We clear silt from ponds, canals and settling tanks, which today means draining them or sending in divers. We need a remote-controlled dredging robot that loosens silt on the bed and pumps it ashore, with a shore cart that supplies it and stores its umbilical.

1. Volume: 40 sets a year, built to order. A mid-priced product: cost matters, but days lost on site matter more.
2. It works in fresh water down to 10 m deep and up to 40 m from the cart, on beds too soft to walk on.
3. Each pass clears a lane at least 500 mm wide.
4. It delivers 70 m³/h of silty water against 10 m of head, with grains up to 15 mm. Larger stones stay out.
5. The outlet takes our 3 inch cam-and-groove discharge hoses.
6. It drives at 8 m/min or more and turns on the spot.
7. Sites offer a 400 V three-phase, 63 A, five-pole supply. Nothing above 30 V may enter the water.
8. One operator on the bank drives it and sees what lies ahead under water. In water 0.6 to 1.1 m deep, the depth must also be readable by eye from the bank. Whatever shows it must survive a 100 N sideways push at its top.
9. Emergency stops are needed on the cart and in the operator's hand. Raised equipment stays up when power is cut.
10. With the umbilical off, the robot is at most 750 mm wide and 350 kg.
11. The filled cart fits within 1.8 x 1.2 m and 1.7 m high, weighs at most 800 kg and rolls on firm ground.
12. A crane can lift both.
13. The slurry pump's wearing parts can be changed on the bank with the running gear left on.

**Design reasoning**

**Keeping mains out of the water**

The slurry pump sets the power. Lifting 70 m³/h by 10 m is about 2 kW of useful work, but a pump that passes 15 mm grains is inefficient, so I allow 10 kW at its shaft. Even at the permitted 30 V that would be over 330 A. Oil carries the power instead: a 22 kW electric pump unit stays in the cart, and only 24 V for valves, lamps and camera goes down.

Valves on the bank would need ten hoses for two tracks, pump, auger and lift. With the valve block on the robot, two hoses suffice.

The oil budget is 56 L/min for the pump motor (28 cm³ x 2,000 rpm), 10 for the auger and 6 for the tracks. That is 72 of the 75 L/min available, before the motors' leakage.

**Soft ground under a narrow robot**

Four wheels, each with a 150 x 100 mm footprint, would press at 49 kPa (2,940 N / 0.06 m²). Two 150 mm belts on a 648 mm wheelbase press at 15 kPa, so I choose tracks.

Each sprocket has its own 200 cm³ orbital motor. If one track must drag the whole robot at a grip of 0.8, it needs 300 x 9.81 x 0.8 x 0.103 = 243 N m; the motor gives 270 continuously and 400 at its relief. One turn moves the belt 9 x 72 = 648 mm, so 14 rpm gives 9 m/min.

The sprocket's middle plane lies between two stainless 30207 taper roller bearings, which therefore share the belt's pull. The tightest spot is the motor's key: 400 N m puts 32 kN on about 3.6 x 24 mm of flank in the drive shaft, or 370 MPa. The shaft is therefore 420 steel, tempered to 800 MPa.

**Loosening silt and stopping stones**

Two opposed flights of 199 mm diameter bring silt to the middle of the hood. They sweep 575 mm between cheeks that are 600 apart over their outsides. The 100 cm³ motor gives 140 N m, or 1.4 kN at the flight tips.

A motor on the end of the auger would stand 126 mm outside the cheek, use up nearly all the 750 mm and put its hoses where walls scrape. I put it inboard above the hood and drive by a 12B chain. The chain case with its screw heads adds 51 mm.

A 6 mm screen with 45 square holes, 15 mm wide, lies flush in the hood's back. Slots of 15 x 44 would let thin stones up to 44 mm wide slip through, and round holes would hold back grains that aren't round. The holes total 10,100 mm², 2.2 times the area of the hose stub's 76 mm bore. Running the auger backward throws stones out.

**Pumping from the bed**

A pump on the bank would have to suck through 40 m of hose. At 4.3 m/s the friction alone is 0.02 x 40/0.076 x 0.94 = 10 m, about all that suction can ever supply. The pump therefore sits low between the tracks and pushes.

Its 200 mm semi-open impeller runs at 21 m/s at the rim. Hardened 420 stainless suits it, and it runs 1 mm from a 450 HB wear plate that can be turned over. The casing is cast iron. Six back vanes keep sand off a silicon carbide seal, with an oil room and a lip seal behind it.

**Lifting the head and holding it**

Two arms pivot at 190 mm above the ground. Head and silt, about 75 kg at 0.29 m, need some 210 N m; the rest is for tearing the head out of mud. A 40/25 mm cylinder pulls it up over 38 degrees. Its lever is shortest, 0.164 m, with the head fully down: 766 mm² x 12.7 MPa x 0.164 m = 1.6 kN m with the slurry pump running, and 2.0 at the full 16 MPa. A load-holding valve keeps the head up without power.

**Keeping 10 m of water out**

Ten metres is 0.1 MPa. The valve box has an 8 mm aluminium lid; as a plate 280 mm wide it sees 0.43 x 0.1 x 280²/8² = 53 MPa. The box's long walls, 4 mm thick and 174 mm high, see more: 0.52 x 0.1 x 174²/4² = 98 MPa. Ribs carry the box's floor. The driver board sits in a round aluminium pod with O-ringed caps. Wheels run on sealed ball bearings in grease behind carbide face seals rated at 3 bar.

**A reel that feeds oil while it turns**

The 50 m umbilical holds two DN19 hoses, a power and data cable and a strain rope, 58 mm in all. Three layers on a 300 mm core take 41 m; the rest lies as slack on the bank or starts a fourth layer. A rotary union with slip ring feeds it.

Dragging 105 kg of filled umbilical over grass at the outer layer takes about 0.82 kN x 0.277 m = 230 N m. The worm gearmotor and a 38:15 chain give 400, and a clutch slips at 430.

The frame is mild steel tube, 40 x 40 x 2 and, under the reel's bearings, 60 x 40 x 4. It stands on four braked castors. Tank, cooler and control box share the cabinet.

**Seeing and steering**

Camera and sonar send their picture and readings to a radio handset, and two front lamps light the view. Four fixed aluminium staffs, whose tips stand 1,572 mm above the bed, mark where the robot is. Their scales run from 485 to 1,265 mm above the bed, with a bar at each tenth of a metre and its figure above it: 5 to 9, then 0 and 1. The eye resolves about 0.3 mm per metre, so ticks 0.3 mm wide would fade beyond 1 m or so. These marks are engraved through a yellow face into black acrylic, 12 mm broad, and reach the eye's limit at 12/0.3 = 40 m. Scales that all faced one way would be lost from the other banks, so each staff has one facing out to its own side of the robot, and a narrower one facing ahead or astern. The narrow figures have strokes 6 mm wide, which reach it at 20 m. A 100 N push at the tip causes 109 N m at the socket's mouth, or 38 MPa in the 30 x 50 x 2 tube.

**Making forty a year**

This volume repays no blanking dies. Plates are laser cut, then folded, rolled or pressed to shape and welded: mostly 304 on the robot, coated mild steel in the cart. Round parts are turned. Only the pump needs castings: a sand-cast casing with one core, and an investment-cast impeller whose swept vanes would be slow to mill. Staff collars are printed in PA12. Motors, valves, bearings, cylinder, belts and electrical units are bought.

**Assembly and service**

The weldments come first, then the pump's bearing cartridge and the valve block. Track units are built on their inner plates and bolted on whole. Casing, impeller, wear plate and cover go down through a notch in the deck, 277 mm wide for a 268 mm casing, and come out the same way once the suction hose, the head's oil hoses, the riser and the front bridge are off. Head, pod, lid, bridge and staffs follow. The made-up umbilical hoses are laid into a socket that is open at the top.

**Check against the brief**

- 40 a year: met by the processes chosen; cost, and days lost to repairs on site, still to be worked out.
- 10 m depth: to be tested. The lid's 53 MPa and the walls' 98 stay below yield (240 in 6061-T6, 205 in 304), and the wheel, auger and pump seals are rated for it, but the drive hubs' seals carry no rating, and lamps, camera and sonar say only IP68; their makers must confirm 10 m.
- 40 m reach: met in a straight line, about 45 m with three turns left on the reel against √(40² + 10²) = 41. Below a sheer 10 m wall the umbilical must slant down through the water, since following wall and bed would take 50.
- Lane: met, 575 mm over the flights' outer ends; a 25 mm gap between the two flights is left to the hood's blade.
- 70 m³/h at 10 m: to be tested. Oil at full flow and pressure carries 20 kW, so the motor's 22 kW leave no margin once the oil pump's losses are counted; it needs a larger motor or a lower pressure setting.
- 15 mm grains: met with nothing to spare, since the holes are exactly 15 mm wide; clogging is to be tested. Keeping larger stones out: met as a sieve measures them, though a thin one up to 15 x 1.41 = 21 mm wide can still slip through from corner to corner.
- 3 inch coupling: met, by a 91.5 mm A-A-59326 adapter.
- Soft beds: to be tested; the belts press at 15 kPa.
- 8 m/min: 9 on paper, but not shown until each motor's leakage is known to fit in the 0.5 L/min that 8 leaves; turning in deep silt to be tested.
- One operator with a view ahead: handset, camera and lamps provide it; how far the camera sees in stirred silt is to be tested.
- Supply: met, about 44 A. Voltage in the water: met, 26 V at the source.
- Depth by eye: not shown at 40 m from either side and 20 m from ahead or astern, where the strokes only equal the eye's limit and may have to be broader; farther off, the operator turns the robot to show its side. The tubes take the 100 N, at 38 of 240 MPa; the glued joints are to be tested. A forward push puts up to 109/0.035 = 3.1 kN on the lower set screw, and the 2 mm wall under it has to be worked out.
- Stops and holding: met, with two buttons on the cart and one on the handset.
- Robot: 668 mm wide, met; about 300 kg, to be weighed.
- Cart: met so far at about 1.61 x 1.09 x 1.49 m with castors swung outward, but the reel's guard and guide must still fit; about 690 kg filled, to be weighed. Three of its 300 kg castors can carry it; the push is to be tested.
- Lifting: met, by the robot's 500 kg eye and two of the cart's four, 2 x 500 kg at 45°, but the robot hangs tilted from either its side holes or its top eye. No sling keeps it from swinging into the crew, so the manual calls for two guide ropes, held from a distance.
- Pump service with tracks on: met, but the head's oil hoses must be undone first.

Some weak spots stay open. The chain case limits a cut to 27 mm unless the silt is taken in layers or the case runs over a cleared lane, and it leaves a strip along a left-hand wall. The buyer must be asked whether that will do; if not, the case must shrink. The crew lays the umbilical by hand. The turning reel could crush that hand, so it needs a guard, and a guide for the umbilical that is moved by a handle outside it; both add to the cart's 690 kg. This need is missed. At the reel's far end the umbilical comes up 41 degrees off the upright, so the guide must hold 0.82 kN x sin 41° = 0.54 kN sideways, too much for a hand without gearing. That gearing, the guide's travel and the openings they leave in the guard have to be worked out. The cylinder sits to one side, so at full pull the left acetal pivot bush sees about 30 MPa (16.0 kN / (25 x 21.5)), over the 7 to 14 MPa usual for plain acetal; a fibre-wound bush must replace it.

To the buyer: the model that follows doesn't yet contain the reel's guard and guide, which hold up its release, nor the fibre-wound pivot bush.

design.py (build123d, millimetres) builds the pieces and their assembly, and ends with product, the parts list, where each made piece names the folder of its shop programs. Its other words: bodies: what moves as one, the first standing still; joins: how the copies of a body hold; joints: a tree, each at 0 in the pose drawn; loops: pins that close a linkage; couples: gears, screws, belts and cables; cables: drawn only; order: each copy with the way it comes from, and how far; show: about six seconds of the product at work; digs: goes into the ground; yearly: how many are made in a year; spec: the ratings, loads, sizes and flows of such a product; drives: what moves each axis; tools: tool points with their payload. Part 1 of 6:

FILE: design.py
"""Tracked underwater dredging robot, with the shore cart that holds its oil pack and umbilical reel."""

import math
from collections import defaultdict, namedtuple
from contextlib import contextmanager

from build123d import *


# The robot: x across, y forward from the sprockets' axis, z up from the ground.
THIN, SHEET, PLATE, HEAVY = 2, 4, 6, 10  # stainless stock
PITCH = {3: 0.5, 4: 0.7, 5: 0.8, 6: 1, 8: 1.25, 10: 1.5, 12: 1.75, 16: 2}  # ISO coarse threads
FINE = 1.5  # pitch of oil ports, glands and shaft nuts
CLEAR = {3: 3.4, 4: 4.5, 5: 5.5, 6: 6.6, 8: 9, 10: 11, 12: 13.5, 16: 17.5}  # ISO 273 medium
BEND_R = {2: 2, 3: 3, 4: 5}  # inside radius by thickness
PRESS, LIGHT_PRESS = 0.03, 0.015  # a bearing's seat is so much tight; less round a small ball bearing (N7)
EDGE_BREAK = 0.4  # on the cut edges that a hand meets; too small to draw
GASKET = 0.8 * THIN  # rubber sheet, as its screws squeeze it
PIPE_D, PIPE_WALL = 88.9, 3  # 3 inch pipe
SLURRY_BORE = 76

# Tracks
TRACK_X, BELT_W, LINK, LINKS, TEETH = 225, 150, 72, 27, 9
WHEELBASE = (LINKS - TEETH) * LINK / 2
BELT_PITCH_R = TEETH * LINK / math.tau
BELT_IN_R, BELT_OUT_R, AXLE_Z = 98, 115, 133  # the lugs reach down to the ground
WINDOW_L, WINDOW_W, HORN_GAP, HORN_W, HORN_H = 44, 20, 32, 12, 18  # inside of the belt
INNER_X, OUTER_X, TRACK_PLATE_H = 144, 300, 170  # inboard faces of the two track plates
TRACK_GAP = OUTER_X - INNER_X - PLATE
WASH_HOLES, WASH_D = [(-5, 110), (85, 110)], 40
SPACERS, SPACER_D = [(y, z) for y in (252, 396) for z in (120, 165)], 25
ROLLER_R, TREAD_W, WHEEL_W, WHEEL_NOSE_D, AXLE_D = 45, 90, 114, 58, 20
ROLLERS = [(y, AXLE_Z - BELT_IN_R + ROLLER_R) for y in (170, 310, 450)]
SLEEVE_D, WHEEL_FLOAT = 34, 0.3  # the bearings are not clamped: each sleeve stops so far short of its own
TENSION_Y, TENSION_BAR, TENSION_SCREW_Z, JACK_X, JACK_L = 513, (25, 50), 15, 64, 160
IDLER_SLIDE, JACK_WINDOW, JACK_WINDOW_AT = (-20, 16), (38, 90), (481, 145)  # back to fit the belt, forward to tighten it
JACK_RELIEF, JACK_RELIEF_Y = (50, 30), 475
WHEEL_BEARING, WHEEL_SEAL = (20, 42, 12), (27, 46, 6)  # 6004, and a face seal: bore, outside, each ring
FRONT_BOLTS = [(588, 85), (588, 113)]  # hold a track unit ahead of the pump, where a spanner reaches
REAR_BAR_Y, REAR_BAR_Z, REAR_BAR_W, REAR_BAR_H = -78, 140, 256, 70
REAR_BAR_HOLES = [(x, REAR_BAR_Z + z) for x in (-97, 97) for z in (-18, 18)]

# Bearing cartridge of both final drives, along its axis from the flange
PILOT_D, PILOT_L, MOTOR_BOLTS, MOTOR_FLANGE, MOTOR_SHAFT_D, MOTOR_SHAFT_L = 82.55, 6.35, 106.4, 16, 25, 50  # SAE J744 A two-bolt mount
MOTOR_SHOULDER_D, MOTOR_SHOULDER = 28.5, 9.5
HOUSING_D, HOUSING_FLANGE, HOUSING_BODY_D, HOUSING_PCD, NOSE_END = 156, 16, 92, 130, 98
TAPER_BORE, TAPER_OD, TAPER_T = 35, 72, 18.25  # 30207
HUB_AT, HUB_END, HUB_BORE, HUB_BOSS_D, CUP_WEB = 100, 130, 30, 56, 10  # the bore is a hexagon, so wide across flats
OUTER_CUP_AT = HUB_AT - TAPER_T
INNER_CUP_AT = OUTER_CUP_AT - CUP_WEB
HUB_SEAL = SEAL_ID, SEAL_OD, SEAL_RING = 86, 106, 8
SOCKET_AT, SOCKET_END, SOCKET_KEYWAY_END, SHAFT_END, NUT_M, RELIEF = 10, 52, 48, 142, 25, 3.5
SHAFT_HEX, HEX_AT, PILOT_RECESS = HUB_BORE - 0.05, HUB_AT - 0.5, 9
HUB_RING, PILOT_RING, HOUSING_RING = (40, 1.5), (82, 2.5), (88, 2.5)  # O-rings, bore and cord, each squeezed by a fifth
HUB_RING_SEAT, PILOT_RING_SEAT, HOUSING_RING_AT = (44, 1.2), (86.6, 3.4), 74
RING_LEAD_ANGLE, PILOT_LEAD, CASING_LEAD = 20, 1.4, 3  # ISO 3601-2 lead-ins, and their lengths: each mouth is wider than its O-ring
RING_LEAD_SLOPE = math.tan(math.radians(RING_LEAD_ANGLE))
SMALL_KEY, MOTOR_KEY, SMALL_KEY_SUNK = (8, 7, 28), (8, 7, 32), 4  # DIN 6885
SPROCKET_AT, SPROCKET_T, SPROCKET_PCD, SPROCKET_PILOT, HUB_D, HUB_WEB_END = 68, 15, 130, 112, 148, 112

# Body
DECK_Z, DECK_W, DECK_REAR, DECK_FRONT, SIDE_TOP = 320, 600, -80, 620, 438  # top of the deck
DECK_UNDER, CHASSIS_X = DECK_Z - SHEET, INNER_X - PLATE
CHASSIS_REAR, CHASSIS_LOW, PUMP_NOTCH = 95, 105, (CHASSIS_X + 0.5, 418)  # cover, impeller and casing lift out through the notch
SKID_Z, SKID_YS, SKID_RISE = 52, (388, 428, 628, 684), 45
SIDE_HOLE, SIDE_HOLE_D = (372, 385), 40  # one in each side, near the centre of mass and well above it: slings in them hoist the robot, its nose a little down
LIFT_PAD, OUTRIGGER, OUTRIGGER_Y = (76, 106), (146, 36), 369
UMBILICAL_D, UMBILICAL_AT, INLET_D, INLET_L, INLET_X = 58, (68, 368), 70, 40, -306
INLET_WALL, INLET_GAP, INLET_SLOT = 3, 60, 34  # socket and side are open at the top, by so many degrees and so wide: the made-up hoses are laid in one by one
BOOT_D, BOOT_BEND, BOOT_L, BOOT_WAY = 66, 190, 110, (-6, -2.2, -4.3)  # the umbilical droops to the rear
BOOT_KNEE = (-378, *UMBILICAL_AT)
GUARD_Y, GUARD_TOP, GUARD_LOW = -75, 435, 360
NAME_PLATE, NAME_PLATE_AT = (105, 24), (-205, 408)
REAR_LAMP_AT, REAR_LAMP_D, LAMP_SHELF_Z = (190, 5), 116, 404
BOX_Y, BOX_W, BOX_L, BOX_CORNER, BOX_TOP, RIM, LID_T = 215, 300, 400, 60, 494, 20, 8
RIB_X, RIB_H, ROPE_LUG, SOCKET_PAD = 68, 28, (60, 24), (40, 50)
BULKHEAD_Z, BULKHEAD_M, BULKHEAD_ENDS, COIL_GLAND = 365, 30, (-36, 26), (115, 465)  # ISO 8434-1 22L unions
HOOP_Y, HOOP_X, HOOP_TOP, HOOP_D, HOOP_BEND = 200, 282, 570, 16, 40
HOSE_RAIL_Z, HOSE_RAIL_D, HOSE_RAIL_L = 520, 8, 130
STAFF_X, STAFF_YS, SOCKET_SECTION, SOCKET_H, STAFF_SCREW_ZS = 272, (0, 480), (40, 60, 4), 160, (125, 148)
STAFF_TUBES = [(30, 50, DECK_Z, 1305), (22, 40, 1245, 1445), (14, 30, 1385, 1560)]  # across, along, from z, to z
STAFF_WALL, COLLAR_H, COLLAR_PLUG, GLUE_GAP, BAND_ZS = 2, 12, 20, 0.4, (1478, 1524)
SCALE_Z, SCALE_L, SCALE_T, SCALE_MARK = 485, 780, 1, 12  # a mark so high shows at 40 m
SIDE_SCALE, END_SCALE = (42, 12), (22, 6)  # width of the strip, and of a figure's strokes
SCALE_STROKES = [(2, 0, 1, 3), (0, 0, 1, 3), (-2, 0, 1, 3), (1, 1, 3, 1), (1, -1, 3, 1), (-1, 1, 3, 1), (-1, -1, 3, 1)]  # up and to the left of a figure's middle, high and broad, all in strokes
SCALE_FIGURES = {5: (0, 1, 2, 3, 6), 6: (0, 1, 2, 3, 5, 6), 7: (0, 4, 6), 8: (0, 1, 2, 3, 4, 5, 6), 9: (0, 1, 2, 3, 4, 6), 0: (0, 2, 3, 4, 5, 6), 1: (4, 6)}
BRIDGE_Y, BRIDGE_Z, BRIDGE_L, BRIDGE_SECTION = 585, 480, 560, (60, 40)  # a closed tube: the robot hangs askew from its eye, which twists it
LEG_BOLTS, LEG_EDGE, LEG_EAR = [(580, 284), (628, 284)], 16, 8  # the bridge stands on the chassis sides
FRONT_LAMP_X, FRONT_LAMP_D, LAMP_L, CAMERA_D, CAMERA_L, PROBE_X = 195, 76, 60, 100, 110, 255
CAMERA_GUARD_W, CAMERA_GUARD_H, CAMERA_GUARD_BAR, CAMERA_GUARD_R = 130, 160, (10, 50), 40  # it carries twice the robot's weight on its eye

# Valve block and electronics pod
BLOCK_W, BLOCK_L, BLOCK_H, BLOCK_Y = 76, 294, 82, 170  # so far back that the pump's motor draws out under it
BLOCK_TOP = DECK_UNDER - GASKET
VALVE_YS, VALVE_WINDOW = [-70, -35, 0, 35, 70], 34  # left track, right track, pump, auger, lift
PUMP_VALVE, AUGER_VALVE, SPOOL_YS = (8, VALVE_YS[2]), (0, VALVE_YS[3]), VALVE_YS[:2] + VALVE_YS[3:]  # the pump's cavity stands clear of the return gallery
BLOCK_SCREWS = [(x, 55 * k - 137.5) for x in (-28, 28) for k in range(6)]  # round the gasket's whole edge
PRESSURE_X, RETURN_X, PORT_WINDOW = PUMP_VALVE[0], -13, 34  # the galleries; 4.5 of metal or more parts pressure from return
PRESSURE_PORT, RETURN_PORT = (PRESSURE_X, 120), (PRESSURE_X, -120)
LEVEL_T, LEVEL_A, LEVEL_B, LEVEL_P, GALLERY_D, SPOOL_WAY, PUMP_WAY = 22, 38, 53, 71, 12.5, 6, 11  # below the top face
SPOOL_STEPS, POPPET_STEPS = [(19, 28, 43), (17.5, 43, 58), (16, 58, 69)], [(19, 29, 40)]  # each seal's land: diameter, from, to
CAVITY_MOUTH, CAVITY_THREAD, LEAD_IN = (24, 2.5), 14, 0.6
VALVE_M, WORK_M, PLUG_M, STUD_L, THREAD_SPARE = 22, 18, 14, {22: 14, 18: 12, 14: 12}, 2.5  # ISO 9974-1 ports: each fitting seals on the milled face by its own ring
ADAPTER_L, ELBOW_L, GLAND_H, POWER_GLAND_H = 22, 35, 25, 36
OIL_PIPE_D, OIL_PIPE_WALL, OIL_PIPE_R, OIL_PIPE_TURN, PIPE_SEAT, NUT_L, NUT_THREAD = 22, 2, 44, 45, 7.5, 20, 11  # from each elbow to its union, by ISO 8434-1 22L cutting rings
OIL_PIPE_LEG = (BOX_W / 2 + BULKHEAD_ENDS[0] + PIPE_SEAT - PRESSURE_X - (ELBOW_L - PIPE_SEAT) * math.cos(math.radians(OIL_PIPE_TURN))) / (1 + math.cos(math.radians(OIL_PIPE_TURN)))
BULKHEAD_YS = [BLOCK_Y + s * (PRESSURE_PORT[1] - (ELBOW_L - PIPE_SEAT + OIL_PIPE_LEG) * math.sin(math.radians(OIL_PIPE_TURN))) for s in (-1, 1)]
HOSE_END_OUT, HOSE_END_R, HOSE_END_L, HOSE_END_TILTS = 48, 38, 100, (10, 25)  # swept ends of the return and pressure hoses, which lean to the rear
POD_X, POD_Y, POD_D, POD_BORE, POD_L, CAP_T, CAP_PLUG = -228, 145, 90, 78, 190, 6, 22
POD_Z = DECK_Z + GASKET + POD_D / 2
POD_GLANDS, POD_SCREW_AT, POD_RING_AT, POD_CORD = [(0, 24), (-23, 7), (23, 7)], 6, 15, 2.5
POD_MOUTH_D, POD_MOUTH_L, SUPPLY_PLUG_AT, SUPPLY_PLUG_L = 80, 10, 46, 22  # the O-ring passes the screw holes unsqueezed
STRAP_YS, STRAP_W, STRAP_HOLE_X = (POD_Y + 25, POD_Y + POD_L - 25), 20, 55
TRAY_DROP, TRAY_W, TRAY_SCREWS, STANDOFF = 24, 56, [(-12, -11), (12, -11)], 8
BOARD_L, BOARD_W, BOARD_T, BOARD_AT = 132, 66, 1.6, 76
BOARD_PLUGS = {"valves": (-49, 0), "rear lamp": (-49, 23), "supply": (-49, -23), "camera": (49, 0), "front lamps": (49, 23), "probe": (49, -23)}  # in the order of the glands, rear then front
BOARD_HOLES = [(x, y) for x in (-61, 0, 61) for y in (-21, 21)]

# Slurry pump, along its axis from the bulkhead
PUMP_Y, PUMP_Z = 380, 195
CASING_AT, CASING_FLOOR, CASING_MID, CASING_END, CASING_R, ROOM_R = 66, 80, 114, 160, 134, 116
CASING_BORE = HOUSING_BODY_D + 0.1
PUMP_BOSS_AT, PUMP_BOSS_PCD, PUMP_BOSS_D, COVER_PCD, DRAFT = 50, 200, 30, 248, 1.5
OUTLET_X, OUTLET_D, OUTLET_BORE, OUTLET_H, OUTLET_FLANGE_D, OUTLET_PCD = 80, 84, 66, 166, 140, 116
IMPELLER_R, SHROUD_T, VANES, VANE_T = 100, 8, 4, 8
EXPELLERS, EXPELLER_RS, EXPELLER_T, EXPELLER_GAP = 6, (38, 80), 6, 3  # back vanes: they throw sand and pressure off the seal
PUMP_SHAFT_D, PUMP_COLLAR_D, PUMP_BEARING, PUMP_BEARING_AT = 40, 48, (40, 80, 30.2), 15  # 3208
PUMP_SHAFT_FITS = (0.01, -0.02)  # tight in the bearing, which slips over the seals' length
SHAFT_CLIP_SLOT, BORE_CLIP_SLOT = 1.85, 2.65  # the circlips' grooves, DIN 471 and DIN 472
PUMP_BEARING_END = PUMP_BEARING_AT + PUMP_BEARING[2]
LIP_SEAL, OIL_ROOM_D, OIL_ROOM_ZS, OIL_PLUG_AT, OIL_PLUG_M = (40, 68, 7), 64, (55, 67), 60, 8  # oil between the two seals wets their faces, and shows a leak
SEAL_SEAT, SEAL_HEAD = (42, 58, 9), (40, 55, HUB_AT - CASING_FLOOR)  # the mechanical seal, whose faces meet in the plane of the casing's floor
WEAR_T, VANE_GAP = 8, 1
COVER_AT = CASING_END + WEAR_T + 2 * GASKET
RISER_L, STUB_D, STUB_L, HOSE_D, CUFF_AT, CLAMP_AT = 165, 86, 38, 96, 2, 5
CAM_D, CAM_L = 91.5, 70  # 3 inch cam and groove adapter, A-A-59326

# Head: its own y runs along the arms, from the auger's axis
PIVOT_Y, PIVOT_Z, ARM_L, ARM_RISE, HEAD_ANGLE, HEAD_SWING = 695, 190, 285, 20, 10, 38  # drawn fully raised; the pivot lies midway along the suction hose, which so bends in one arc
WORK_ANGLE = -22.5  # the flights touch the floor
PIVOT_D, PIVOT_BOSS_D, PIVOT_BOSS_L, BUSH_OD, BUSH_L = 25, 40, 22, 28, 21.5
ARM_X, ARM_HUB_D, ARM_HUB_L, ARM_HUB_END, ARM_SCREW_AT = 104, 45, 38, 120, 8
CHEEK_X, HOOD_R, HOOD_CORNER, HOOD_KNEE, HOOD_LIP, HOOD_STUB_Z = OUTER_X - PLATE, 112, 70, 52, (90, 68), -15  # the cheeks cut a lane as wide as the tracks
SCREEN, SCREEN_HOLE, SCREEN_GRID, SCREEN_PITCH = (204, 106), 15, (9, 5), (22, 20)  # passes grains of 15 mm, through 2.2 times the hose's area
SUCTION_BOX_H, SUCTION_BOX_DEPTH = 140, 28
TROUGH_CORNER, BLADE_Y, BLADE_ANGLE, BLADE_LAND, CHEEK_NOSE = 40, -21, 30, 1, 97
AUGER_R, AUGER_L, FLIGHT_PITCH, FLIGHT_HALVES, FLIGHT_T, FLIGHT_W = 99.5, 2 * CHEEK_X - 12, 135, 4, 5, 55
FLIGHT_ROOT_GAP = 0.6  # degrees between sections, for their butt welds
FLIGHT_START, AUGER_BOLT_X, AUGER_HUB_L, STUB_SHAFT_D, COLLAR_D, COLLAR_L = 15, CHEEK_X - 62, 40, 25, 32, 3.5
AUGER_BEARING, AUGER_SEAL = (25, 52, 15), (25, 44, 6)  # 6205 and a face seal
CARRIER_D, CARRIER_L, CARRIER_FLANGE_D, CARRIER_PCD, BEARING_SUNK = 66, 42, 96, 82, 10  # the bearing lies so far behind the cheek's outer face
Chain = namedtuple("Chain", "pitch roller tooth plate pin")
REEL_CHAIN, AUGER_CHAIN = Chain(15.875, 10.16, 9.1, 14, 19.6), Chain(19.05, 12.07, 11.1, 16, 22.7)  # ISO 606 10B-1 and 12B-1
PINION_TEETH, PINION_HUB_D, PINION_L, AUGER_TEETH, AUGER_PINION_HUB_D, AUGER_PINION_L = 15, 57, 30, 14, 52, 35
PINION_HUB_ROOM, END_PLAY, END_TAP = AUGER_PINION_HUB_D + 4, 0.5, 20  # each auger sprocket stands proud of its shaft, so that the end screw clamps it
AUGER_LINKS, MOTOR_SLIDE = 32, (-2, 6)  # down to close the chain, up to tighten it
AUGER_CENTRES = (AUGER_LINKS - AUGER_TEETH) * AUGER_CHAIN.pitch / 2
AUGER_MOTOR, CASE_CENTRES = (0, AUGER_CENTRES), AUGER_CENTRES + sum(MOTOR_SLIDE) / 2
MOTOR_PAD, MOTOR_PAD_T, PAD_RECESS, PAD_GROOVE = (192, 104), 16, 7, (3.4, 2)
PAD_SCREWS = [(x, y) for x in (-84, 84) for y in (-26, 26)]  # beside the case, which stays shut while the chain is set
CASE_R, CASE_WALL, CASE_T, CASE_FLOOR, CASE_PLUG_D = 72, 13, 43, 6, 50
RAM_X, RAM_BASE, RAM_EYE, RAM_PIN_D, RAM_EYE_W = -212, (425, 404), (-183, 186), 20, 25  # the base on the deck, the eye on the head
RAM_CLOSED, RAM_STROKE, RAM_PORTS, RAM_PORT_H = 334, 130, (46, 224), 35  # the stroke's ends stop the head
RAM_SEAT, CROSS_TUBE_AT, CROSS_TUBE_D, CROSS_TUBE_WALL = (80, 30, 92), (-154, 85), 60.3, 5.5
LUG_GAP, KEEPER_L = RAM_EYE_W + 1, 26

# The cart: from its front right corner on the ground, x along it, y to its back
CART_AT, CART_TURN = (-1170, 210, 0), -6
CART_L, CART_W, CART_TOP, TUBE, TUBE_WALL, PANEL, CABINET_L = 1500, 950, 1378, 40, 2, 1.5, 665
CASTOR_H, CASTOR_INSET, CASTOR_PAD, CASTOR_PAD_T, CASTOR_TRAIL, CASTOR_WHEEL_D = 128, 62, 120, 10, 38, 100
CASTOR_HOLES = [(x, y) for x in (-30, 30) for y in (-40, 40)]
FRAME_Z, FLOOR_RAIL_Z, SILL_Z, MID_RAIL_Z = CASTOR_H + CASTOR_PAD_T, 212, 405, 693  # undersides of the rails
FLOOR_Z = FLOOR_RAIL_Z + TUBE + SHEET
POST_CAP_T, RAIL_SLEEVE_D, BOSS_D, CLINCH_D = 20, 25, 20, 5.4
CART_EYE_M, CART_EYE_SHANK = 16, 27  # DIN 580; two of the four carry the filled cart
EYE_SIZES = {12: (30, 54, 53, 10), 16: (35, 63, 62, 12)}  # DIN 580: bore and collar, outside, height, collar's height
PANEL_PILOT, PANEL_HOLE = 3.9, 5.5  # for 4.8 tapping screws
POST_SCREW_ZS, MID_SCREW_ZS, TOP_SCREW_XS, SILL_SCREW_XS = (310, 560, 810, 1055, 1295), (510, 780, 1045, 1300), (-585, -325, -65), (-1435, -1075, -705)
ROOF_SCREW_XS = (-1380, -1060, -750, -440, -190, -155, -120)
END_SCREW_ZS = (280, 620, 960, 1270)
VENT_L, VENT_W, VENT_PITCH, VENT_ROWS, VENT_MID_Z, VENT_MID_X = 88, 12, (124, 47), 12, 1008, -332
GRILLE_AT, GRILLE_RADII, GRILLE_SLOT, GRILLE_SPOKES, GRILLE_WEB = (-282, 550), (26, 45, 64, 83, 102, 121, 140), 11, 8, 8
BEARING_RAIL_W, PILLOW_H, PILLOW_BOLTS, REEL_SHAFT_D = 60, 57.2, 159, 50  # UCP210
REEL_Y, REEL_Z, REEL_XS = CART_W / 2, MID_RAIL_Z + TUBE + PILLOW_H, (-1325, -702)
PILLOW_XS = (-CART_L + BEARING_RAIL_W / 2, -CABINET_L + BEARING_RAIL_W / 2)
RIM_R, RIM_D, CORE_D, CORE_WALL, SPIDER_T, SPOKES, SPOKE_W = 345, 32, 300, 3, 5, 6, 36
CORE_WINDOW_ANGLE, CORE_WINDOW_L, CORE_WINDOW_R, CORE_WINDOW_AT = 42, 110, 6, 120
CHUTE_YS, CHUTE_R, CHUTE_T, CHUTE_TOP, CHUTE_CHEEK_L = (135, 400), 170, 3, 320, 230
REEL_SHAFT_XS, REEL_KEY, REEL_KEY_SUNK, REEL_KEY_X = (-1492, -548), (14, 9, 45), 5.5, -575
REEL_CHAIN_X, WHEEL_TEETH, WHEEL_L, REEL_LINKS = -556, 38, 48, 64
UNION_X, UNION_L, UNION_D, UNION_BORE, UNION_PCD, UNION_NIPPLE, REEL_BAR_D = -1435, 90, 130, 55, 140, 50, 60
UNION_PORTS, UNION_PORT_R, UNION_FLANGE, UNION_SCREW_PCD = [(46, 50), (22, 95)], 105, 19, 150  # pressure and return: how far along, and turned from the torque arm so that both nuts have room
PILLOW_RING, REEL_WALL, JOURNAL_PLUG, JOURNAL_COLLAR = (19, 32.6), 6, 50, 8  # a UCP210 inner ring, to each side of its middle
REEL_AXLE_XS = (UNION_X + UNION_L + JOURNAL_COLLAR, PILLOW_XS[1] - PILLOW_RING[0] - JOURNAL_COLLAR)
PARTITION_LOW, PARTITION_SCREWS = 450, [(y, z) for y in (20, 930) for z in (640, 1180)]
PARTITION_NOTCHES, NOTCH_H = [(82, 76), (248, 32)], 62  # middle and width
TANK_X, TANK_Y, TANK_L, TANK_W, TANK_H, TANK_WALL, TANK_LID_T = -320, 560, 540, 640, 404, 3, 12  # 136 litres
TANK_TOP = FLOOR_Z + TANK_H + TANK_LID_T
TANK_FEET = [(x, y) for x in (-220, 220) for y in (-TANK_W / 2 - 16, TANK_W / 2 + 16)]
PACK_AT, PACK_PCD, PACK_SPIGOT, PACK_BOLT_HOLE = (-225, 680), 300, 250, 18.5  # IEC 60072 flange FF300
FILTER_AT, RELIEF_AT, LEVEL_SWITCH_AT, BAFFLE_X, BAFFLE = (-470, 345), (-300, 375), (-215, 300), -385, (510, 340)
PORT_PLATE, PORT_PLATE_T, MANHOLE_D, MANHOLE_PCD, MANHOLE_COVER_D, MANHOLE_Z = (370, 372), 8, 220, 256, 280, 194  # on the tank's right wall
TANK_PORTS, TANK_PORT_M = [(-160, 28), (-160, 340)], 22  # drain and sight glass
GEARBOX_X, GEARBOX_FEET = -455, [(x, y) for x in (-40, 40) for y in (-85, 85)]
COOLER_Y, COOLER_CORE, COOLER_TOP, COOLER_PORT_X, COOLER_FEET = 115, (400, 90, 420), 720, 90, [(x, y) for x in (-215, 215) for y in (-55, 55)]
FLOOR_SCREWS = [(TANK_X + x, TANK_Y + y) for x, y in TANK_FEET] + [(GRILLE_AT[0] + x, COOLER_Y + y) for x, y in COOLER_FEET]
CONTROL_Y, CONTROL_W, CONTROL_DEPTH, CONTROL_SCREW_YS = 230, 372, 170, (-120, 120)
CONTROL_RIM, CONTROL_RIM_X, CONTROL_COVER_T, CONTROL_COVER_GAP, GEAR_DEPTH = 24, -40, 3, 6, 100  # the cover lies sunk, so that no knob stands out of the cart
POWER_GLANDS, SIGNAL_GLANDS = [(-130, 50), (-130, 120)], [(x, z) for z in (575, 388, 180) for x in (-152, -126, -100)][:-1]
EARTH_Z, EARTH_BOX_Y, EARTH_PANEL_X = 867, 40, -170  # studs on the rear right post, in the control box and on the rear panel
CONTROL_H = CART_TOP - 2 * TUBE - MID_RAIL_Z
CONTROL_GEAR = {"Main breaker": (-124, 290, 72, 90), "Motor starter": (-29, 290, 110, 150), "Branch breaker": (57, 290, 54, 90), "Power supply": (123, 290, 70, 125),
                "Controller": (-95, 480, 130, 100), "Safety relay": (0, 480, 45, 100), "Robot contactor": (44, 480, 36, 90), "DC breaker": (75, 480, 18, 90),
                "Reel inverter": (124, 480, 72, 130)}  # y, z, wide, high
COVER_KNOBS = {"Main switch handle": CONTROL_GEAR["Main breaker"][:2], "Start button": (-60, 130), "Stop button": (110, 130)}
STOP_AT, MAINS_AT, AERIAL_AT, HANDSET_AT, HANDSET_MAGNET = (-560, 1300), (-100, 783), (-330, 1305), (-400, 560), (88, 8)  # on the rear panel
HANDSET, HOLDER_W, HOLDER_DEPTH, HOLDER_LEG = (280, 150), 200, 51, 30
MAINS_FLANGE, MAINS_CUTOUT, MAINS_DEPTH, MAINS_HOLES = 110, 80, 30, [(x, z) for x in (-45, 45) for z in (-45, 45)]  # IEC 60309 63 A inlet
MAINS_BOX_DEPTH, MAINS_BOX_FLOOR = 90, 10
ROOF_PIPE_Y, ROOF_PIPE_RISE, ROOF_PIPE_XS, ELBOW_R, CRADLE_XS, CRADLE_HOLE_Y = 200, 56, (-1285, -410), 114, (-1150, -520), 40
FERRULE_L, FERRULE_DS, FERRULE_STEPS = 100, (100, 97, 94), (30, 65)

UP, DOWN = (Align.CENTER, Align.CENTER, Align.MIN), (Align.CENTER, Align.CENTER, Align.MAX)
X, Y, Z = Vector(1, 0, 0), Vector(0, 1, 0), Vector(0, 0, 1)


def aim(at, way, x=None):
    """A place whose z points along way."""
    way = Vector(way)
    return Plane(Vector(at), x_dir=x or (Y if abs(way.X) > 0.9 else X), z_dir=way).location


def ring(pcd, count, first=0, about=(0, 0)):
    turns = [math.radians(first + 360 * k / count) for k in range(count)]
    return [(about[0] + pcd / 2 * math.cos(a), about[1] + pcd / 2 * math.sin(a)) for a in turns]


def hex_corners(flats):
    return ring(flats / math.cos(math.pi / 6), 6)


def polygon(corners):
    """A flat face; a corner (x, y, r) is rounded."""
    face = Face(Wire.make_polygon([c[:2] for c in corners]))
    for x, y, r in (c for c in corners if len(c) == 3):
        face = face.fillet_2d(r, [min(face.vertices(), key=lambda v: math.hypot(v.X - x, v.Y - y))])
    return face if face.normal_at().Z > 0 else -face


def outline(*corners, mode=Mode.ADD):
    add(polygon(corners), mode=mode)


def holes(d, places):
    with Locations(*places):
        Circle(d / 2, mode=Mode.SUBTRACT)


def pear(r0, r1, centres):
    """A circle at the origin and one on +x, joined by their tangents."""
    sin = (r0 - r1) / centres
    cos = math.sqrt(1 - sin * sin)
    a, b = (r0 * sin, r0 * cos), (centres + r1 * sin, r1 * cos)
    c, d = (b[0], -b[1]), (a[0], -a[1])
    return Face(Wire([Edge.make_line(d, c), Edge.make_three_point_arc(c, (centres + r1, 0), b), Edge.make_line(b, a), Edge.make_three_point_arc(a, (-r0, 0), d)]))


def section(*corners):
    """The half section of a round piece from (diameter, z); a corner (diameter, z, c) is chamfered."""
    points, cut = [Vector(c[0] / 2, 0, c[1]) for c in corners], []
    for k, (point, corner) in enumerate(zip(points, corners)):
        beside = (points[k - 1], points[(k + 1) % len(points)])
        cut += [point + (other - point).normalized() * corner[2] for other in beside] if len(corner) == 3 else [point]
    return Face(Wire.make_polygon(cut))


def bent(t, *path):
    """The section of a sheet that lies to the left of path; a corner's third number is an inside radius of its own."""
    points = [Vector(p[:2]) for p in path]
    ways = [(b - a).normalized() for a, b in zip(points, points[1:])]
    lefts = [Z.cross(way) for way in ways]
    near, far = [path[0]], [tuple(points[0] + lefts[0] * t)[:2]]
    for k in range(1, len(path) - 1):
        r, to_left = (path[k][2] if len(path[k]) == 3 else BEND_R[t]), ways[k - 1].cross(ways[k]).Z > 0
        inner = points[k] + (lefts[k - 1] + lefts[k]) * (t / (1 + lefts[k - 1].dot(lefts[k])))
        near.append((*path[k][:2], r + t * to_left))
        far.append((inner.X, inner.Y, r + t * (not to_left)))
    return polygon([*near, path[-1], tuple(points[-1] + lefts[-1] * t)[:2], *far[::-1]])


def drill(d, places, depth, point=False):
    """Holes below places whose z points out of the face; point: a blind one, with the drill's cone."""
    with Locations(*places):
        Cylinder(d / 2, depth, align=DOWN, mode=Mode.SUBTRACT)
        if point:
            with Locations((0, 0, -depth)):
                Cone(0, d / 2, 0.3 * d, align=DOWN, mode=Mode.SUBTRACT)


def tap(m, places, depth, pitch=None):
    """Blind threads, drilled three pitches deeper."""
    pitch = pitch or PITCH[m]
    drill(m, places, depth)
    drill(round(m - pitch + 0.001, 1), places, depth + 3 * pitch, point=True)


def hexagon(flats, z, high, mode=Mode.ADD):
    add(Solid.extrude(polygon(hex_corners(flats)).translate((0, 0, z)), (0, 0, high)), mode=mode)


def keyseat(key, sunk, d, at):
    """A closed seat on the +x side of a shaft along z."""
    with Locations(aim((d / 2 - sunk, 0, at), X, Z)):
        add(Solid.extrude(rounded_slot(key[2], key[0]), (0, 0, key[1])), mode=Mode.SUBTRACT)


def rounded_slot(length, width):
    return pear(width / 2, width / 2, length - width).translate(((width - length) / 2, 0, 0))


def keyway(key, sunk, bore, start, end):
    """A broached way on the +x side of a bore along z."""
    with Locations((0, 0, start)):
        Box(bore / 2 + key[1] - sunk + 0.3, key[0], end - start, align=(Align.MIN, Align.CENTER, Align.MIN), mode=Mode.SUBTRACT)


def round_tube(d, wall, length):
    with BuildPart() as tube:
        with BuildSketch():
            Circle(d / 2)
            Circle(d / 2 - wall, mode=Mode.SUBTRACT)
        extrude(amount=length)
    return tube.part


def box_tube(w, h, wall, length, d=0, at=()):
    """Hollow section along z, with holes (way, z) through single walls."""
    with BuildPart() as tube:
        with BuildSketch():
            RectangleRounded(w, h, 2 * wall)
            RectangleRounded(w - 2 * wall, h - 2 * wall, wall, mode=Mode.SUBTRACT)
        extrude(amount=length)
        if at:
            drill(d, [aim((way.X * w / 2, way.Y * h / 2, z), way) for way, z in at], wall + 1)
    return tube.part


def flat(t, shape, *hole_sets):
    """A plain cut plate: its outline, and (diameter, places) for each set of holes."""
    with BuildPart() as plate:
        with BuildSketch():
            add(shape)
            for d, places in hole_sets:
                holes(d, places)
        extrude(amount=t)
    return plate.part


def disc(d):
    return Face(Wire.make_circle(d / 2))


def oblong(w, h, r=0, at=(0, 0)):
    return polygon([(at[0] + sx * w / 2, at[1] + sy * h / 2, r)[:3 if r else 2] for sx, sy in ((-1, -1), (1, -1), (1, 1), (-1, 1))])


# ---------------------------------------------------------------- Track units

HOUSING_SCREWS = [p for k, p in enumerate(ring(HOUSING_PCD, 6)) if k % 3]
MOTOR_SCREWS = ring(MOTOR_BOLTS, 2)
TENSION_SCREWS = [(TENSION_Y, AXLE_Z + z) for z in (-TENSION_SCREW_Z, TENSION_SCREW_Z)]
TRACK_SCREWS = [*SPACERS, *TENSION_SCREWS]


def motor_flange(grow=0):
    """The oval of an SAE A two-bolt flange."""
    with BuildSketch() as oval:
        for turn in (0, 180):
            add(pear(48 + grow, 14 + grow, MOTOR_BOLTS / 2).rotate(Axis.Z, turn))
    return oval.sketch


def motor_mount(y, z):
    """In a sketch: a bearing cartridge's screw holes, and the window through which its motor seats on it."""
    window = motor_flange(1)
    with Locations((y, z)):
        add(window, mode=Mode.SUBTRACT)
        holes(CLEAR[10], HOUSING_SCREWS)


def idler_slot(wide):
    with Locations((WHEELBASE + sum(IDLER_SLIDE) / 2, AXLE_Z)):
        SlotCenterToCenter(IDLER_SLIDE[1] - IDLER_SLIDE[0], wide, mode=Mode.SUBTRACT)


def track_plate():
    with BuildSketch() as plate:
        with Locations((WHEELBASE / 2, AXLE_Z)):
            SlotCenterToCenter(WHEELBASE, TRACK_PLATE_H)
        holes(CLEAR[10], TRACK_SCREWS)
        holes(CLEAR[8], ROLLERS)
        idler_slot(CLEAR[8])
    return plate.sketch


def make_inner_track_plate():
    with BuildPart() as plate:
        with BuildSketch():
            add(track_plate())
            with Locations((REAR_BAR_Y + 20, REAR_BAR_Z)):  # land for the rear bar's bracket
                RectangleRounded(60, REAR_BAR_H + 20, 8)
            motor_mount(0, AXLE_Z)
            holes(CLEAR[10], FRONT_BOLTS)
            add(oblong(*JACK_RELIEF, 4, (JACK_RELIEF_Y, AXLE_Z)), mode=Mode.SUBTRACT)  # room for a ring spanner on the inner jack screw and its nut
        extrude(amount=PLATE)
    return plate.part


def outer_track_plate(side):
    with BuildPart() as plate:
        with BuildSketch():
            add(track_plate())
            holes(WASH_D, WASH_HOLES)
            add(oblong(*JACK_WINDOW, 10, JACK_WINDOW_AT), mode=Mode.SUBTRACT)  # lets a spanner reach the jack screws
        extrude(amount=PLATE)
        with Locations(*[aim((y, z, PLATE * (side > 0)), Z * side) for y, z in ROLLERS]):
            CounterSinkHole(CLEAR[8] / 2, 9, PLATE, 90)  # ISO 10642 M8
    return plate.part


def make_left_track_cover():
    return outer_track_plate(-1)


def make_right_track_cover():
    return outer_track_plate(1)


def housing_taps():
    drill(10, [(*p, HOUSING_FLANGE) for p in HOUSING_SCREWS], HOUSING_FLANGE)
    drill(12, [(*p, HOUSING_FLANGE) for p in MOTOR_SCREWS], HOUSING_FLANGE)


def ring_lead_in(d, length, place):
    """The cone that eases an O-ring into a bore, below a place whose z points out of the face."""
    with Locations(place):
        Cone(d / 2, d / 2 + length * RING_LEAD_SLOPE, length, align=DOWN, mode=Mode.SUBTRACT)


HOUSING_BACK = [(PILOT_D + 0.05, PILOT_RING_SEAT[1], 0.3), PILOT_RING_SEAT, (PILOT_RING_SEAT[0], 0), (HOUSING_D, 0, 1), (HOUSING_D, HOUSING_FLANGE, 1), (HOUSING_BODY_D, HOUSING_FLANGE)]


def make_drive_housing():
    seal_at, seat = HUB_AT - 2 * SEAL_RING, TAPER_OD - PRESS
    with BuildPart() as housing:
        revolve(section(*HOUSING_BACK, (HOUSING_BODY_D, seal_at, 1), (SEAL_ID, seal_at), (SEAL_ID, NOSE_END, 1), (seat, NOSE_END, 1), (seat, OUTER_CUP_AT), (64, OUTER_CUP_AT), (64, INNER_CUP_AT),
                        (seat, INNER_CUP_AT), (seat, 55), (74, 54), (74, PILOT_RECESS), (PILOT_D + 0.05, PILOT_RECESS)), Axis.Z)
        ring_lead_in(PILOT_RING_SEAT[0], PILOT_LEAD, aim((0, 0, 0), -Z))
        housing_taps()
    return housing.part


def keyed_shaft(hex_at, *seats):
    """A socket for the motor's shaft, then its own seats, a hexagon for the hub and the nut's thread."""
    corners, thread_at = 34.4, HUB_END - RELIEF
    with BuildPart() as shaft:
        revolve(section((0, SOCKET_END + 0.3 * 24), (24, SOCKET_END), (MOTOR_SHAFT_D, SOCKET_END), (MOTOR_SHAFT_D, SOCKET_AT, 1), *seats, (corners, hex_at), (corners, thread_at, 0.5),
                        (NUT_M - 2.4, thread_at), (NUT_M - 2.4, HUB_END), (NUT_M, HUB_END), (NUT_M, SHAFT_END, 1.2), (0, SHAFT_END)), Axis.Z)
        keyway(SMALL_KEY, SMALL_KEY_SUNK, MOTOR_SHAFT_D, SOCKET_AT, SOCKET_KEYWAY_END)
        with BuildSketch(Plane.XY.offset(hex_at)):
            Circle(TAPER_BORE)
            outline(*hex_corners(SHAFT_HEX), mode=Mode.SUBTRACT)
        extrude(amount=HUB_END - hex_at, mode=Mode.SUBTRACT)
    return shaft.part


def make_drive_shaft():
    """Like the auger's drive stub and the pivot pins, it is cut from 420 bar that is bought quenched and tempered to 800 MPa."""
    shoulder = INNER_CUP_AT - TAPER_T
    return keyed_shaft(HEX_AT, (46, SOCKET_AT, 1), (46, shoulder, 0.5), (TAPER_BORE + PRESS, shoulder), (TAPER_BORE + PRESS, HEX_AT - 1))


def make_sprocket_hub():
    face = SPROCKET_AT + SPROCKET_T
    with BuildPart() as hub:
        revolve(section((SEAL_OD, face - 4, 0.5), (SPROCKET_PILOT - 0.3, face - 4, 0.5), (SPROCKET_PILOT - 0.3, face), (HUB_D, face, 1), (HUB_D, HUB_WEB_END, 1), (HUB_BOSS_D + 6, HUB_WEB_END), (HUB_BOSS_D, HUB_WEB_END + 3),
                        (HUB_BOSS_D, HUB_END, 1), (HUB_BORE - 0.4, HUB_END, 0.7), (HUB_BORE - 0.4, HUB_AT), (SEAL_OD, HUB_AT)), Axis.Z)
        hexagon(HUB_BORE, HUB_AT, HUB_END - HUB_AT, Mode.SUBTRACT)
        drill(HUB_RING_SEAT[0], [aim((0, 0, HUB_AT), -Z)], HUB_RING_SEAT[1])  # an O-ring seals the hub on the bearing's cone
        drill(CLEAR[8], [(*p, HUB_WEB_END) for p in ring(SPROCKET_PCD, 6)], HUB_WEB_END - face)
    return hub.part


def make_sprocket():
    root, tip = BELT_IN_R - 0.1, BELT_OUT_R + 1
    with BuildPart() as sprocket:
        with BuildSketch():
            Circle(root)
            with PolarLocations(0, TEETH):
                outline((root - 8, -20), (tip, -11, 6), (tip, 11, 6), (root - 8, 20))
            Circle(SPROCKET_PILOT / 2, mode=Mode.SUBTRACT)
            holes(8, ring(SPROCKET_PCD, 6))
        extrude(amount=SPROCKET_T)
    return sprocket.part


def wheel_bore():
    """From +z to -z: the seats of both face seals and both bearings of a roller or an idler."""
    seat, outer = WHEEL_BEARING[1] - LIGHT_PRESS, TREAD_W / 2
    half = [(WHEEL_SEAL[1], WHEEL_W / 2, 1), (WHEEL_SEAL[1], outer), (seat, outer, 0.5), (seat, outer - WHEEL_BEARING[2]), (35, outer - WHEEL_BEARING[2])]
    return *half, *[(d, -z, *edge) for d, z, *edge in half[::-1]]


def make_roller():
    tread, waist = HORN_GAP / 2 + HORN_W + 1, 2 * (ROLLER_R - HORN_H - 2)
    half = [(waist, tread), (2 * ROLLER_R, tread), (2 * ROLLER_R, TREAD_W / 2, 1), (WHEEL_NOSE_D, TREAD_W / 2), (WHEEL_NOSE_D, WHEEL_W / 2, 1)]
    with BuildPart() as roller:
        revolve(section(*[(d, -z, *edge) for d, z, *edge in half[::-1]], *half, *wheel_bore()), Axis.Z)
    return roller.part


def make_idler_hub():
    end, rim = WHEEL_W / 2, SPROCKET_T / 2
    with BuildPart() as hub:
        revolve(section((WHEEL_NOSE_D, -end, 1), (WHEEL_NOSE_D, -rim - 6), (68, -rim - 6), (68, -rim), (59.9, -rim), (59.9, rim + 8), (WHEEL_NOSE_D, rim + 10), (WHEEL_NOSE_D, end, 1), *wheel_bore()), Axis.Z)
    return hub.part


def make_idler_disc():
    return flat(SPROCKET_T, disc(2 * BELT_IN_R - 0.2), (60, [(0, 0)]), (34, ring(128, 6)))


def track_bar(d, m):
    """A round bar between the track plates, tapped at both ends."""
    with BuildPart() as bar:
        revolve(section((0, 0), (d, 0, 0.5), (d, TRACK_GAP, 0.5), (0, TRACK_GAP)), Axis.Z)
        tap(m, [aim((0, 0, 0), -Z), (0, 0, TRACK_GAP)], 2 * m + 2)
    return bar.part


def make_wheel_axle():
    return track_bar(AXLE_D - 0.01, 8)


def make_track_spacer():
    return track_bar(SPACER_D, 10)


def make_axle_sleeve():
    """Carries the fixed ring of a wheel's face seal; z is measured from the wheel's middle."""
    bore, start, end = AXLE_D + 0.05, TREAD_W / 2 + WHEEL_FLOAT, TRACK_GAP / 2
    with BuildPart() as sleeve:
        revolve(section((bore, start, 0.5), (WHEEL_SEAL[0], start, 0.5), (WHEEL_SEAL[0], WHEEL_W / 2), (SLEEVE_D, WHEEL_W / 2), (SLEEVE_D, end, 0.5), (bore, end)), Axis.Z)
    return sleeve.part


def make_tension_bar():
    with BuildPart() as bar:
        Box(*TENSION_BAR, TRACK_GAP)
        tap(10, [aim((0, y, end * TRACK_GAP / 2), Z * end) for end in (-1, 1) for y in (-TENSION_SCREW_Z, TENSION_SCREW_Z)], 22)
        drill(10, [aim((-TENSION_BAR[0] / 2, 0, z), -X) for z in (-JACK_X, JACK_X)], TENSION_BAR[0])
    return bar.part


def make_rear_bar_bracket():
    x = REAR_BAR_HOLES[-1][0]
    return flat(PLATE, polygon([(x - 17, -REAR_BAR_H / 2, 6), (INNER_X, -REAR_BAR_H / 2), (INNER_X, REAR_BAR_H / 2), (x - 17, REAR_BAR_H / 2, 6)]), (CLEAR[10], [(x, z - REAR_BAR_Z) for _, z in REAR_BAR_HOLES[-2:]]))


def make_rear_bar():
    return flat(PLATE, oblong(REAR_BAR_W, REAR_BAR_H, 5, (0, REAR_BAR_Z)), (CLEAR[10], REAR_BAR_HOLES))


# ---------------------------------------------------------------- Chassis and body

BLOCK_DECK_SCREWS = [(x, BLOCK_Y + y) for x, y in BLOCK_SCREWS]
STRAP_SCREWS = [(POD_X + x, y) for y in STRAP_YS for x in (-STRAP_HOLE_X, STRAP_HOLE_X)]
PUMP_BOSSES = ring(PUMP_BOSS_PCD, 4, 45)
BLOCK_WINDOWS = [(x, BLOCK_Y + y) for x, y in (PRESSURE_PORT, RETURN_PORT, PUMP_VALVE)]


def make_chassis_side():
    nose, keel, (rear, heel, toe, front) = PIVOT_Y + 34, SKID_Z - SHEET, SKID_YS
    with BuildPart() as plate:
        with BuildSketch():
            outline((CHASSIS_REAR, CHASSIS_LOW, 10), (rear - 14, CHASSIS_LOW, 20), (heel - 3, keel, 10), (toe + 2, keel, 10), (nose, keel + (nose - toe) * SKID_RISE / (front - toe), 30), (nose, PIVOT_Z + 22, 40),
                    (DECK_FRONT, DECK_UNDER), (0, DECK_UNDER), (0, 290), (CHASSIS_REAR, 230, 30))
            holes(CLEAR[10], SPACERS + FRONT_BOLTS + LEG_BOLTS)
            holes(22, TENSION_SCREWS + ROLLERS[-1:])  # the track unit's own screw heads stand in these
            holes(PIVOT_BOSS_D + 0.3, [(PIVOT_Y, PIVOT_Z)])
            idler_slot(26)
        extrude(amount=PLATE)
    return plate.part


def make_pump_skid():
    """Carries the robot over a stone that would strike the pump."""
    rear, heel, toe, front = SKID_YS
    with BuildPart() as skid:
        with BuildSketch(Plane.YZ):
            add(bent(SHEET, (rear, SKID_Z + SKID_RISE), (heel, SKID_Z), (toe, SKID_Z), (front, SKID_Z + SKID_RISE)))
        extrude(amount=CHASSIS_X, both=True)
        drill(20, [(x, y, SKID_Z + SHEET) for x in (-100, 100) for y in (heel + 40, toe - 40)], SHEET)  # to flush the silt out
    return skid.part


def make_lifting_pad():
    """Doubles the body's side round a lifting hole."""
    return flat(PLATE, oblong(*LIFT_PAD, 6, (SIDE_HOLE[0], SIDE_TOP - 5 - LIFT_PAD[1] / 2)), (SIDE_HOLE_D, [SIDE_HOLE]))


def make_outrigger():
    """Under the deck, in line with the pump's bulkhead: takes a sling's pull from the body's side to the chassis."""
    long, high = OUTRIGGER
    return flat(HEAVY, polygon([(0, 0), (0, -high), (long / 3, -high), (long, -high / 3, 6), (long, 0)]))


def make_chassis_tie():
    return flat(PLATE, oblong(2 * CHASSIS_X, 60))


def make_pivot_boss():
    with BuildPart() as boss:
        revolve(section((BUSH_OD, 0, 0.5), (PIVOT_BOSS_D, 0, 0.5), (PIVOT_BOSS_D, PIVOT_BOSS_L, 1), (BUSH_OD, PIVOT_BOSS_L, 0.5)), Axis.Z)
    return boss.part


def make_pump_bulkhead():
    with BuildPart() as plate:
        with BuildSketch():
            add(oblong(2 * CHASSIS_X, DECK_UNDER - CHASSIS_LOW, at=(0, (DECK_UNDER + CHASSIS_LOW) / 2)))
            motor_mount(0, PUMP_Z)
            holes(CLEAR[12], [(x, PUMP_Z + z) for x, z in PUMP_BOSSES])
            with Locations((-108, 285), (108, 285)):  # ways for the head's hoses
                RectangleRounded(40, 44, 12, mode=Mode.SUBTRACT)
        extrude(amount=PLATE)
    return plate.part

def make_deck():
    half = DECK_W / 2
    with BuildPart() as deck:
        with BuildSketch(Plane.XZ.offset(-DECK_FRONT)):
            add(bent(SHEET, (-half, SIDE_TOP), (-half, DECK_UNDER), (half, DECK_UNDER), (half, SIDE_TOP)))
        extrude(amount=DECK_FRONT - DECK_REAR)
        with BuildSketch(Plane.XY.offset(DECK_UNDER)):  # pump notch, valve window and screws
            x, y = PUMP_NOTCH
            outline((-x, y, 8), (x, y, 8), (x, DECK_FRONT), (-x, DECK_FRONT))
            with Locations((0, BLOCK_Y)):
                SlotCenterToCenter(VALVE_YS[-1] - VALVE_YS[0], VALVE_WINDOW, rotation=90)
            for d, places in ((PORT_WINDOW, BLOCK_WINDOWS), (CLEAR[8], BLOCK_DECK_SCREWS), (CLEAR[6], STRAP_SCREWS), (16, [REAR_LAMP_AT])):
                with Locations(*places):
                    Circle(d / 2)
        extrude(amount=SHEET, mode=Mode.SUBTRACT)
        with BuildSketch(Plane.YZ):
            outline((DECK_REAR, DECK_Z + 30), (DECK_REAR + 45, DECK_Z + 30, 8), (DECK_REAR + 45, SIDE_TOP), (DECK_REAR, SIDE_TOP))
            with Locations(SIDE_HOLE):
                Circle(SIDE_HOLE_D / 2)
        extrude(amount=half, both=True, mode=Mode.SUBTRACT)
        with BuildSketch(Plane.YZ.offset(-half)):
            with Locations(UMBILICAL_AT):
                Circle(INLET_D / 2 + 0.2)
                Rectangle(INLET_SLOT, SIDE_TOP, align=(Align.CENTER, Align.MIN))
        extrude(amount=SHEET, mode=Mode.SUBTRACT)
    return deck.part


def make_umbilical_socket():
    """A band clamp draws its inner end shut on the boot."""
    with BuildPart() as socket:
        revolve(section((INLET_D - 2 * INLET_WALL, 0), (INLET_D, 0), (INLET_D, INLET_L), (INLET_D - 2 * INLET_WALL, INLET_L)), Axis.Z, 360 - INLET_GAP)
    return socket.part


ROPE_EYE = Vector(ROPE_LUG[0] - 11 - STAFF_X - SOCKET_SECTION[0] / 2, SOCKET_SECTION[1] / 2 + PLATE / 2, DECK_Z + 2 + ROPE_LUG[1] / 2)


def make_rope_lug():
    """The umbilical's strain rope is spliced through its eye."""
    return flat(PLATE, oblong(*ROPE_LUG, 4, (11 - ROPE_LUG[0] / 2, 0)), (10, [(0, 0)]))


def make_rear_guard():
    left = SHEET + 4 - DECK_W / 2
    with BuildPart() as guard:
        with BuildSketch(Plane.YZ.offset(left)):
            add(bent(SHEET, (GUARD_Y + 32, GUARD_TOP), (GUARD_Y, GUARD_TOP), (GUARD_Y, DECK_Z)))
        extrude(amount=60 - left)
        with BuildSketch(Plane.XZ):
            outline((left + 36, DECK_Z), (10, DECK_Z), (-22, GUARD_LOW + 6, 50), (left + 36, GUARD_LOW, 12))  # the arch under the band
            outline((-5, GUARD_TOP), (-5, GUARD_TOP - 12), (25, GUARD_TOP - 20, 30), (60, DECK_Z + 20), (60, GUARD_TOP))
        extrude(amount=-GUARD_Y, mode=Mode.SUBTRACT)
    return guard.part


def make_name_plate():
    return flat(THIN, oblong(*NAME_PLATE, 4))


def make_tow_plate():
    low, nose, top = DECK_UNDER - SHEET, GUARD_Y - 75, (GUARD_Y - 8, GUARD_TOP - 4)
    slope = (Vector(0, *top) - Vector(0, nose, low)).normalized()
    slant = math.dist(top, (nose, low))
    with BuildPart() as plate:
        with BuildSketch(Plane.YZ.offset(-10)):
            add(bent(SHEET, top, (nose, low), (DECK_REAR + 50, low)))
        extrude(amount=135)
        with BuildSketch(Plane((0, nose, low), x_dir=X, z_dir=X.cross(slope))):
            outline((125, 22), (125, slant), (30, slant))
        extrude(amount=-SHEET, mode=Mode.SUBTRACT)
        drill(20, [(60, DECK_REAR - 20, DECK_UNDER)], SHEET)  # for the recovery wire's shackle
    return plate.part


def make_lamp_bracket():
    x, y = REAR_LAMP_AT
    with BuildPart() as bracket:
        with BuildSketch(Plane.YZ.offset(x - 55)):
            add(bent(SHEET, (y + 30, LAMP_SHELF_Z), (GUARD_Y, LAMP_SHELF_Z), (GUARD_Y, DECK_Z)))
        extrude(amount=150)
        with BuildSketch(Plane.XZ.offset(-y - 30)):
            outline((x + 30, LAMP_SHELF_Z), (x + 30, LAMP_SHELF_Z - 12), (x + 95, DECK_Z + 28), (x + 95, LAMP_SHELF_Z))
        extrude(amount=y + 30 - GUARD_Y, mode=Mode.SUBTRACT)
        drill(CLEAR[8], [(x, y, LAMP_SHELF_Z)], SHEET)
    return bracket.part


def octagon(grow):
    """Corners of the valve box about its middle, so much outside its wall."""
    x, y, cut = BOX_W / 2 + grow, BOX_L / 2 + grow, BOX_CORNER + grow * (2 - math.sqrt(2))
    return [(x - cut, -y), (x, cut - y), (x, y - cut), (x - cut, y), (cut - x, y), (-x, y - cut), (-x, cut - y), (cut - x, -y)]


def lid_screws():
    corners, places = octagon(RIM / 2), []
    for a, b in zip(corners, corners[1:] + corners[:1]):
        count = round(math.dist(a, b) / 70)
        places += [(a[0] + (b[0] - a[0]) * k / count, a[1] + (b[1] - a[1]) * k / count) for k in range(count)]
    return places


def box_wall(d, glands):
    with BuildPart() as wall:
        with BuildSketch():
            add(bent(SHEET, (0, -BOX_L / 2), *octagon(0)[:4], (0, BOX_L / 2)))
        extrude(amount=BOX_TOP - DECK_Z)
        drill(d, [aim((BOX_W / 2, y, z - DECK_Z), X) for y, z in glands], SHEET)
    return wall.part


def make_right_box_wall():
    return box_wall(BULKHEAD_M + 0.4, [(y - BOX_Y, BULKHEAD_Z) for y in BULKHEAD_YS])


def make_left_box_wall():
    return box_wall(16.3, [(BOX_Y - COIL_GLAND[0], COIL_GLAND[1])])


def make_deck_rib():
    """Inside the valve box: carries its floor against 10 m of water."""
    return flat(PLATE, oblong(BOX_L - 2 * SHEET - 0.4, RIB_H))


def box_frame(t, d):
    with BuildPart() as frame:
        with BuildSketch():
            outline(*[(*c, 12) for c in octagon(RIM)])
            outline(*[(*c, 8) for c in octagon(-RIM / 2)], mode=Mode.SUBTRACT)
            holes(d, lid_screws())
        extrude(amount=t)
    return frame.part


def make_box_rim():
    return box_frame(PLATE, 6)


def make_lid_gasket():
    return box_frame(THIN, CLEAR[6])


def make_lid():
    return flat(LID_T, polygon([(*c, 12) for c in octagon(RIM)]), (CLEAR[6], lid_screws()))


def make_guard_hoop():
    top = HOOP_TOP - DECK_Z
    with BuildPart() as hoop:
        with BuildLine(Plane.XZ):
            FilletPolyline((-HOOP_X, 0), (-HOOP_X, top), (HOOP_X, top), (HOOP_X, 0), radius=HOOP_BEND)
        with BuildSketch():
            with Locations((-HOOP_X, 0)):
                Circle(HOOP_D / 2)
                Circle(HOOP_D / 2 - THIN, mode=Mode.SUBTRACT)
        sweep()
    return hoop.part


def make_hose_rail():
    with BuildPart() as rail:
        Cylinder(HOSE_RAIL_D / 2, HOSE_RAIL_L, align=UP)
    return rail.part


BRIDGE_HOLE_D = 16


def make_bridge():
    """Along z, with its top toward +y; each lamp's screw goes in through a wider hole below."""
    spots = [BRIDGE_L / 2 + x for x in (-FRONT_LAMP_X, 0, FRONT_LAMP_X, PROBE_X)]
    with BuildPart() as bridge:
        add(box_tube(*BRIDGE_SECTION, SHEET, BRIDGE_L, CLEAR[8], [(Y, z) for z in spots]))
        drill(BRIDGE_HOLE_D, [aim((0, -BRIDGE_SECTION[1] / 2, z), -Y) for z in spots], SHEET)
    return bridge.part


def make_bridge_leg():
    """Cradles the bridge, and reaches down through the deck's notch."""
    (_, z), (front, _), (wide, high) = *LEG_BOLTS, BRIDGE_SECTION
    rear, ear, top = BRIDGE_Y - wide / 2 - LEG_EAR, BRIDGE_Y + wide / 2 + LEG_EAR, BRIDGE_Z - 2 * SHEET
    with BuildPart() as leg:
        with BuildSketch():
            outline((rear + LEG_EAR, z - LEG_EDGE, 6), (front + LEG_EDGE, z - LEG_EDGE, 10), (front + LEG_EDGE, z + LEG_EDGE, 20), (ear, top - high), (ear, top, 3), (rear, top, 3), (rear, top - high))
            add(oblong(wide + 0.4, 2 * high, 2 * SHEET, (BRIDGE_Y, BRIDGE_Z)), mode=Mode.SUBTRACT)
            holes(CLEAR[10], LEG_BOLTS)
        extrude(amount=PLATE)
    return leg.part


def make_camera_guard():
    thick = CAMERA_GUARD_BAR[0]
    half, top = (CAMERA_GUARD_W - thick) / 2, CAMERA_GUARD_H - thick / 2
    with BuildPart() as guard:
        with BuildLine(Plane.XZ):
            FilletPolyline((-half, 0), (-half, top), (half, top), (half, 0), radius=CAMERA_GUARD_R)
        with BuildSketch():
            with Locations((-half, 0)):
                Rectangle(*CAMERA_GUARD_BAR)
        sweep()
        drill(CLEAR[12], [(0, 0, CAMERA_GUARD_H)], thick)
    return guard.part


def make_ram_lug():
    high = RAM_BASE[1] - DECK_Z
    with BuildPart() as lug:
        with BuildSketch():
            outline((-RAM_SEAT[0] / 2, -high), (RAM_SEAT[0] / 2, -high), (RAM_SEAT[0] / 2, 10 - high), (12, -32), (12, 0), (-22, 0))
            Circle(22)
            Circle(RAM_PIN_D / 2, mode=Mode.SUBTRACT)
            holes(6, [(0, -KEEPER_L)])
        extrude(amount=PLATE)
    return lug.part


def make_ram_seat():
    """Under the deck: takes the lugs' moment into the chassis side."""
    with BuildPart() as seat:
        Box(*RAM_SEAT, align=UP)
    return seat.part


def make_ram_pin():
    grip, d = LUG_GAP + 2 * PLATE + 2, RAM_PIN_D - 0.06
    with BuildPart() as pin:
        revolve(section((0, SHEET + 2), (d, SHEET + 2, 0.5), (d, -grip, 1), (0, -grip)), Axis.Z)
    return pin.part
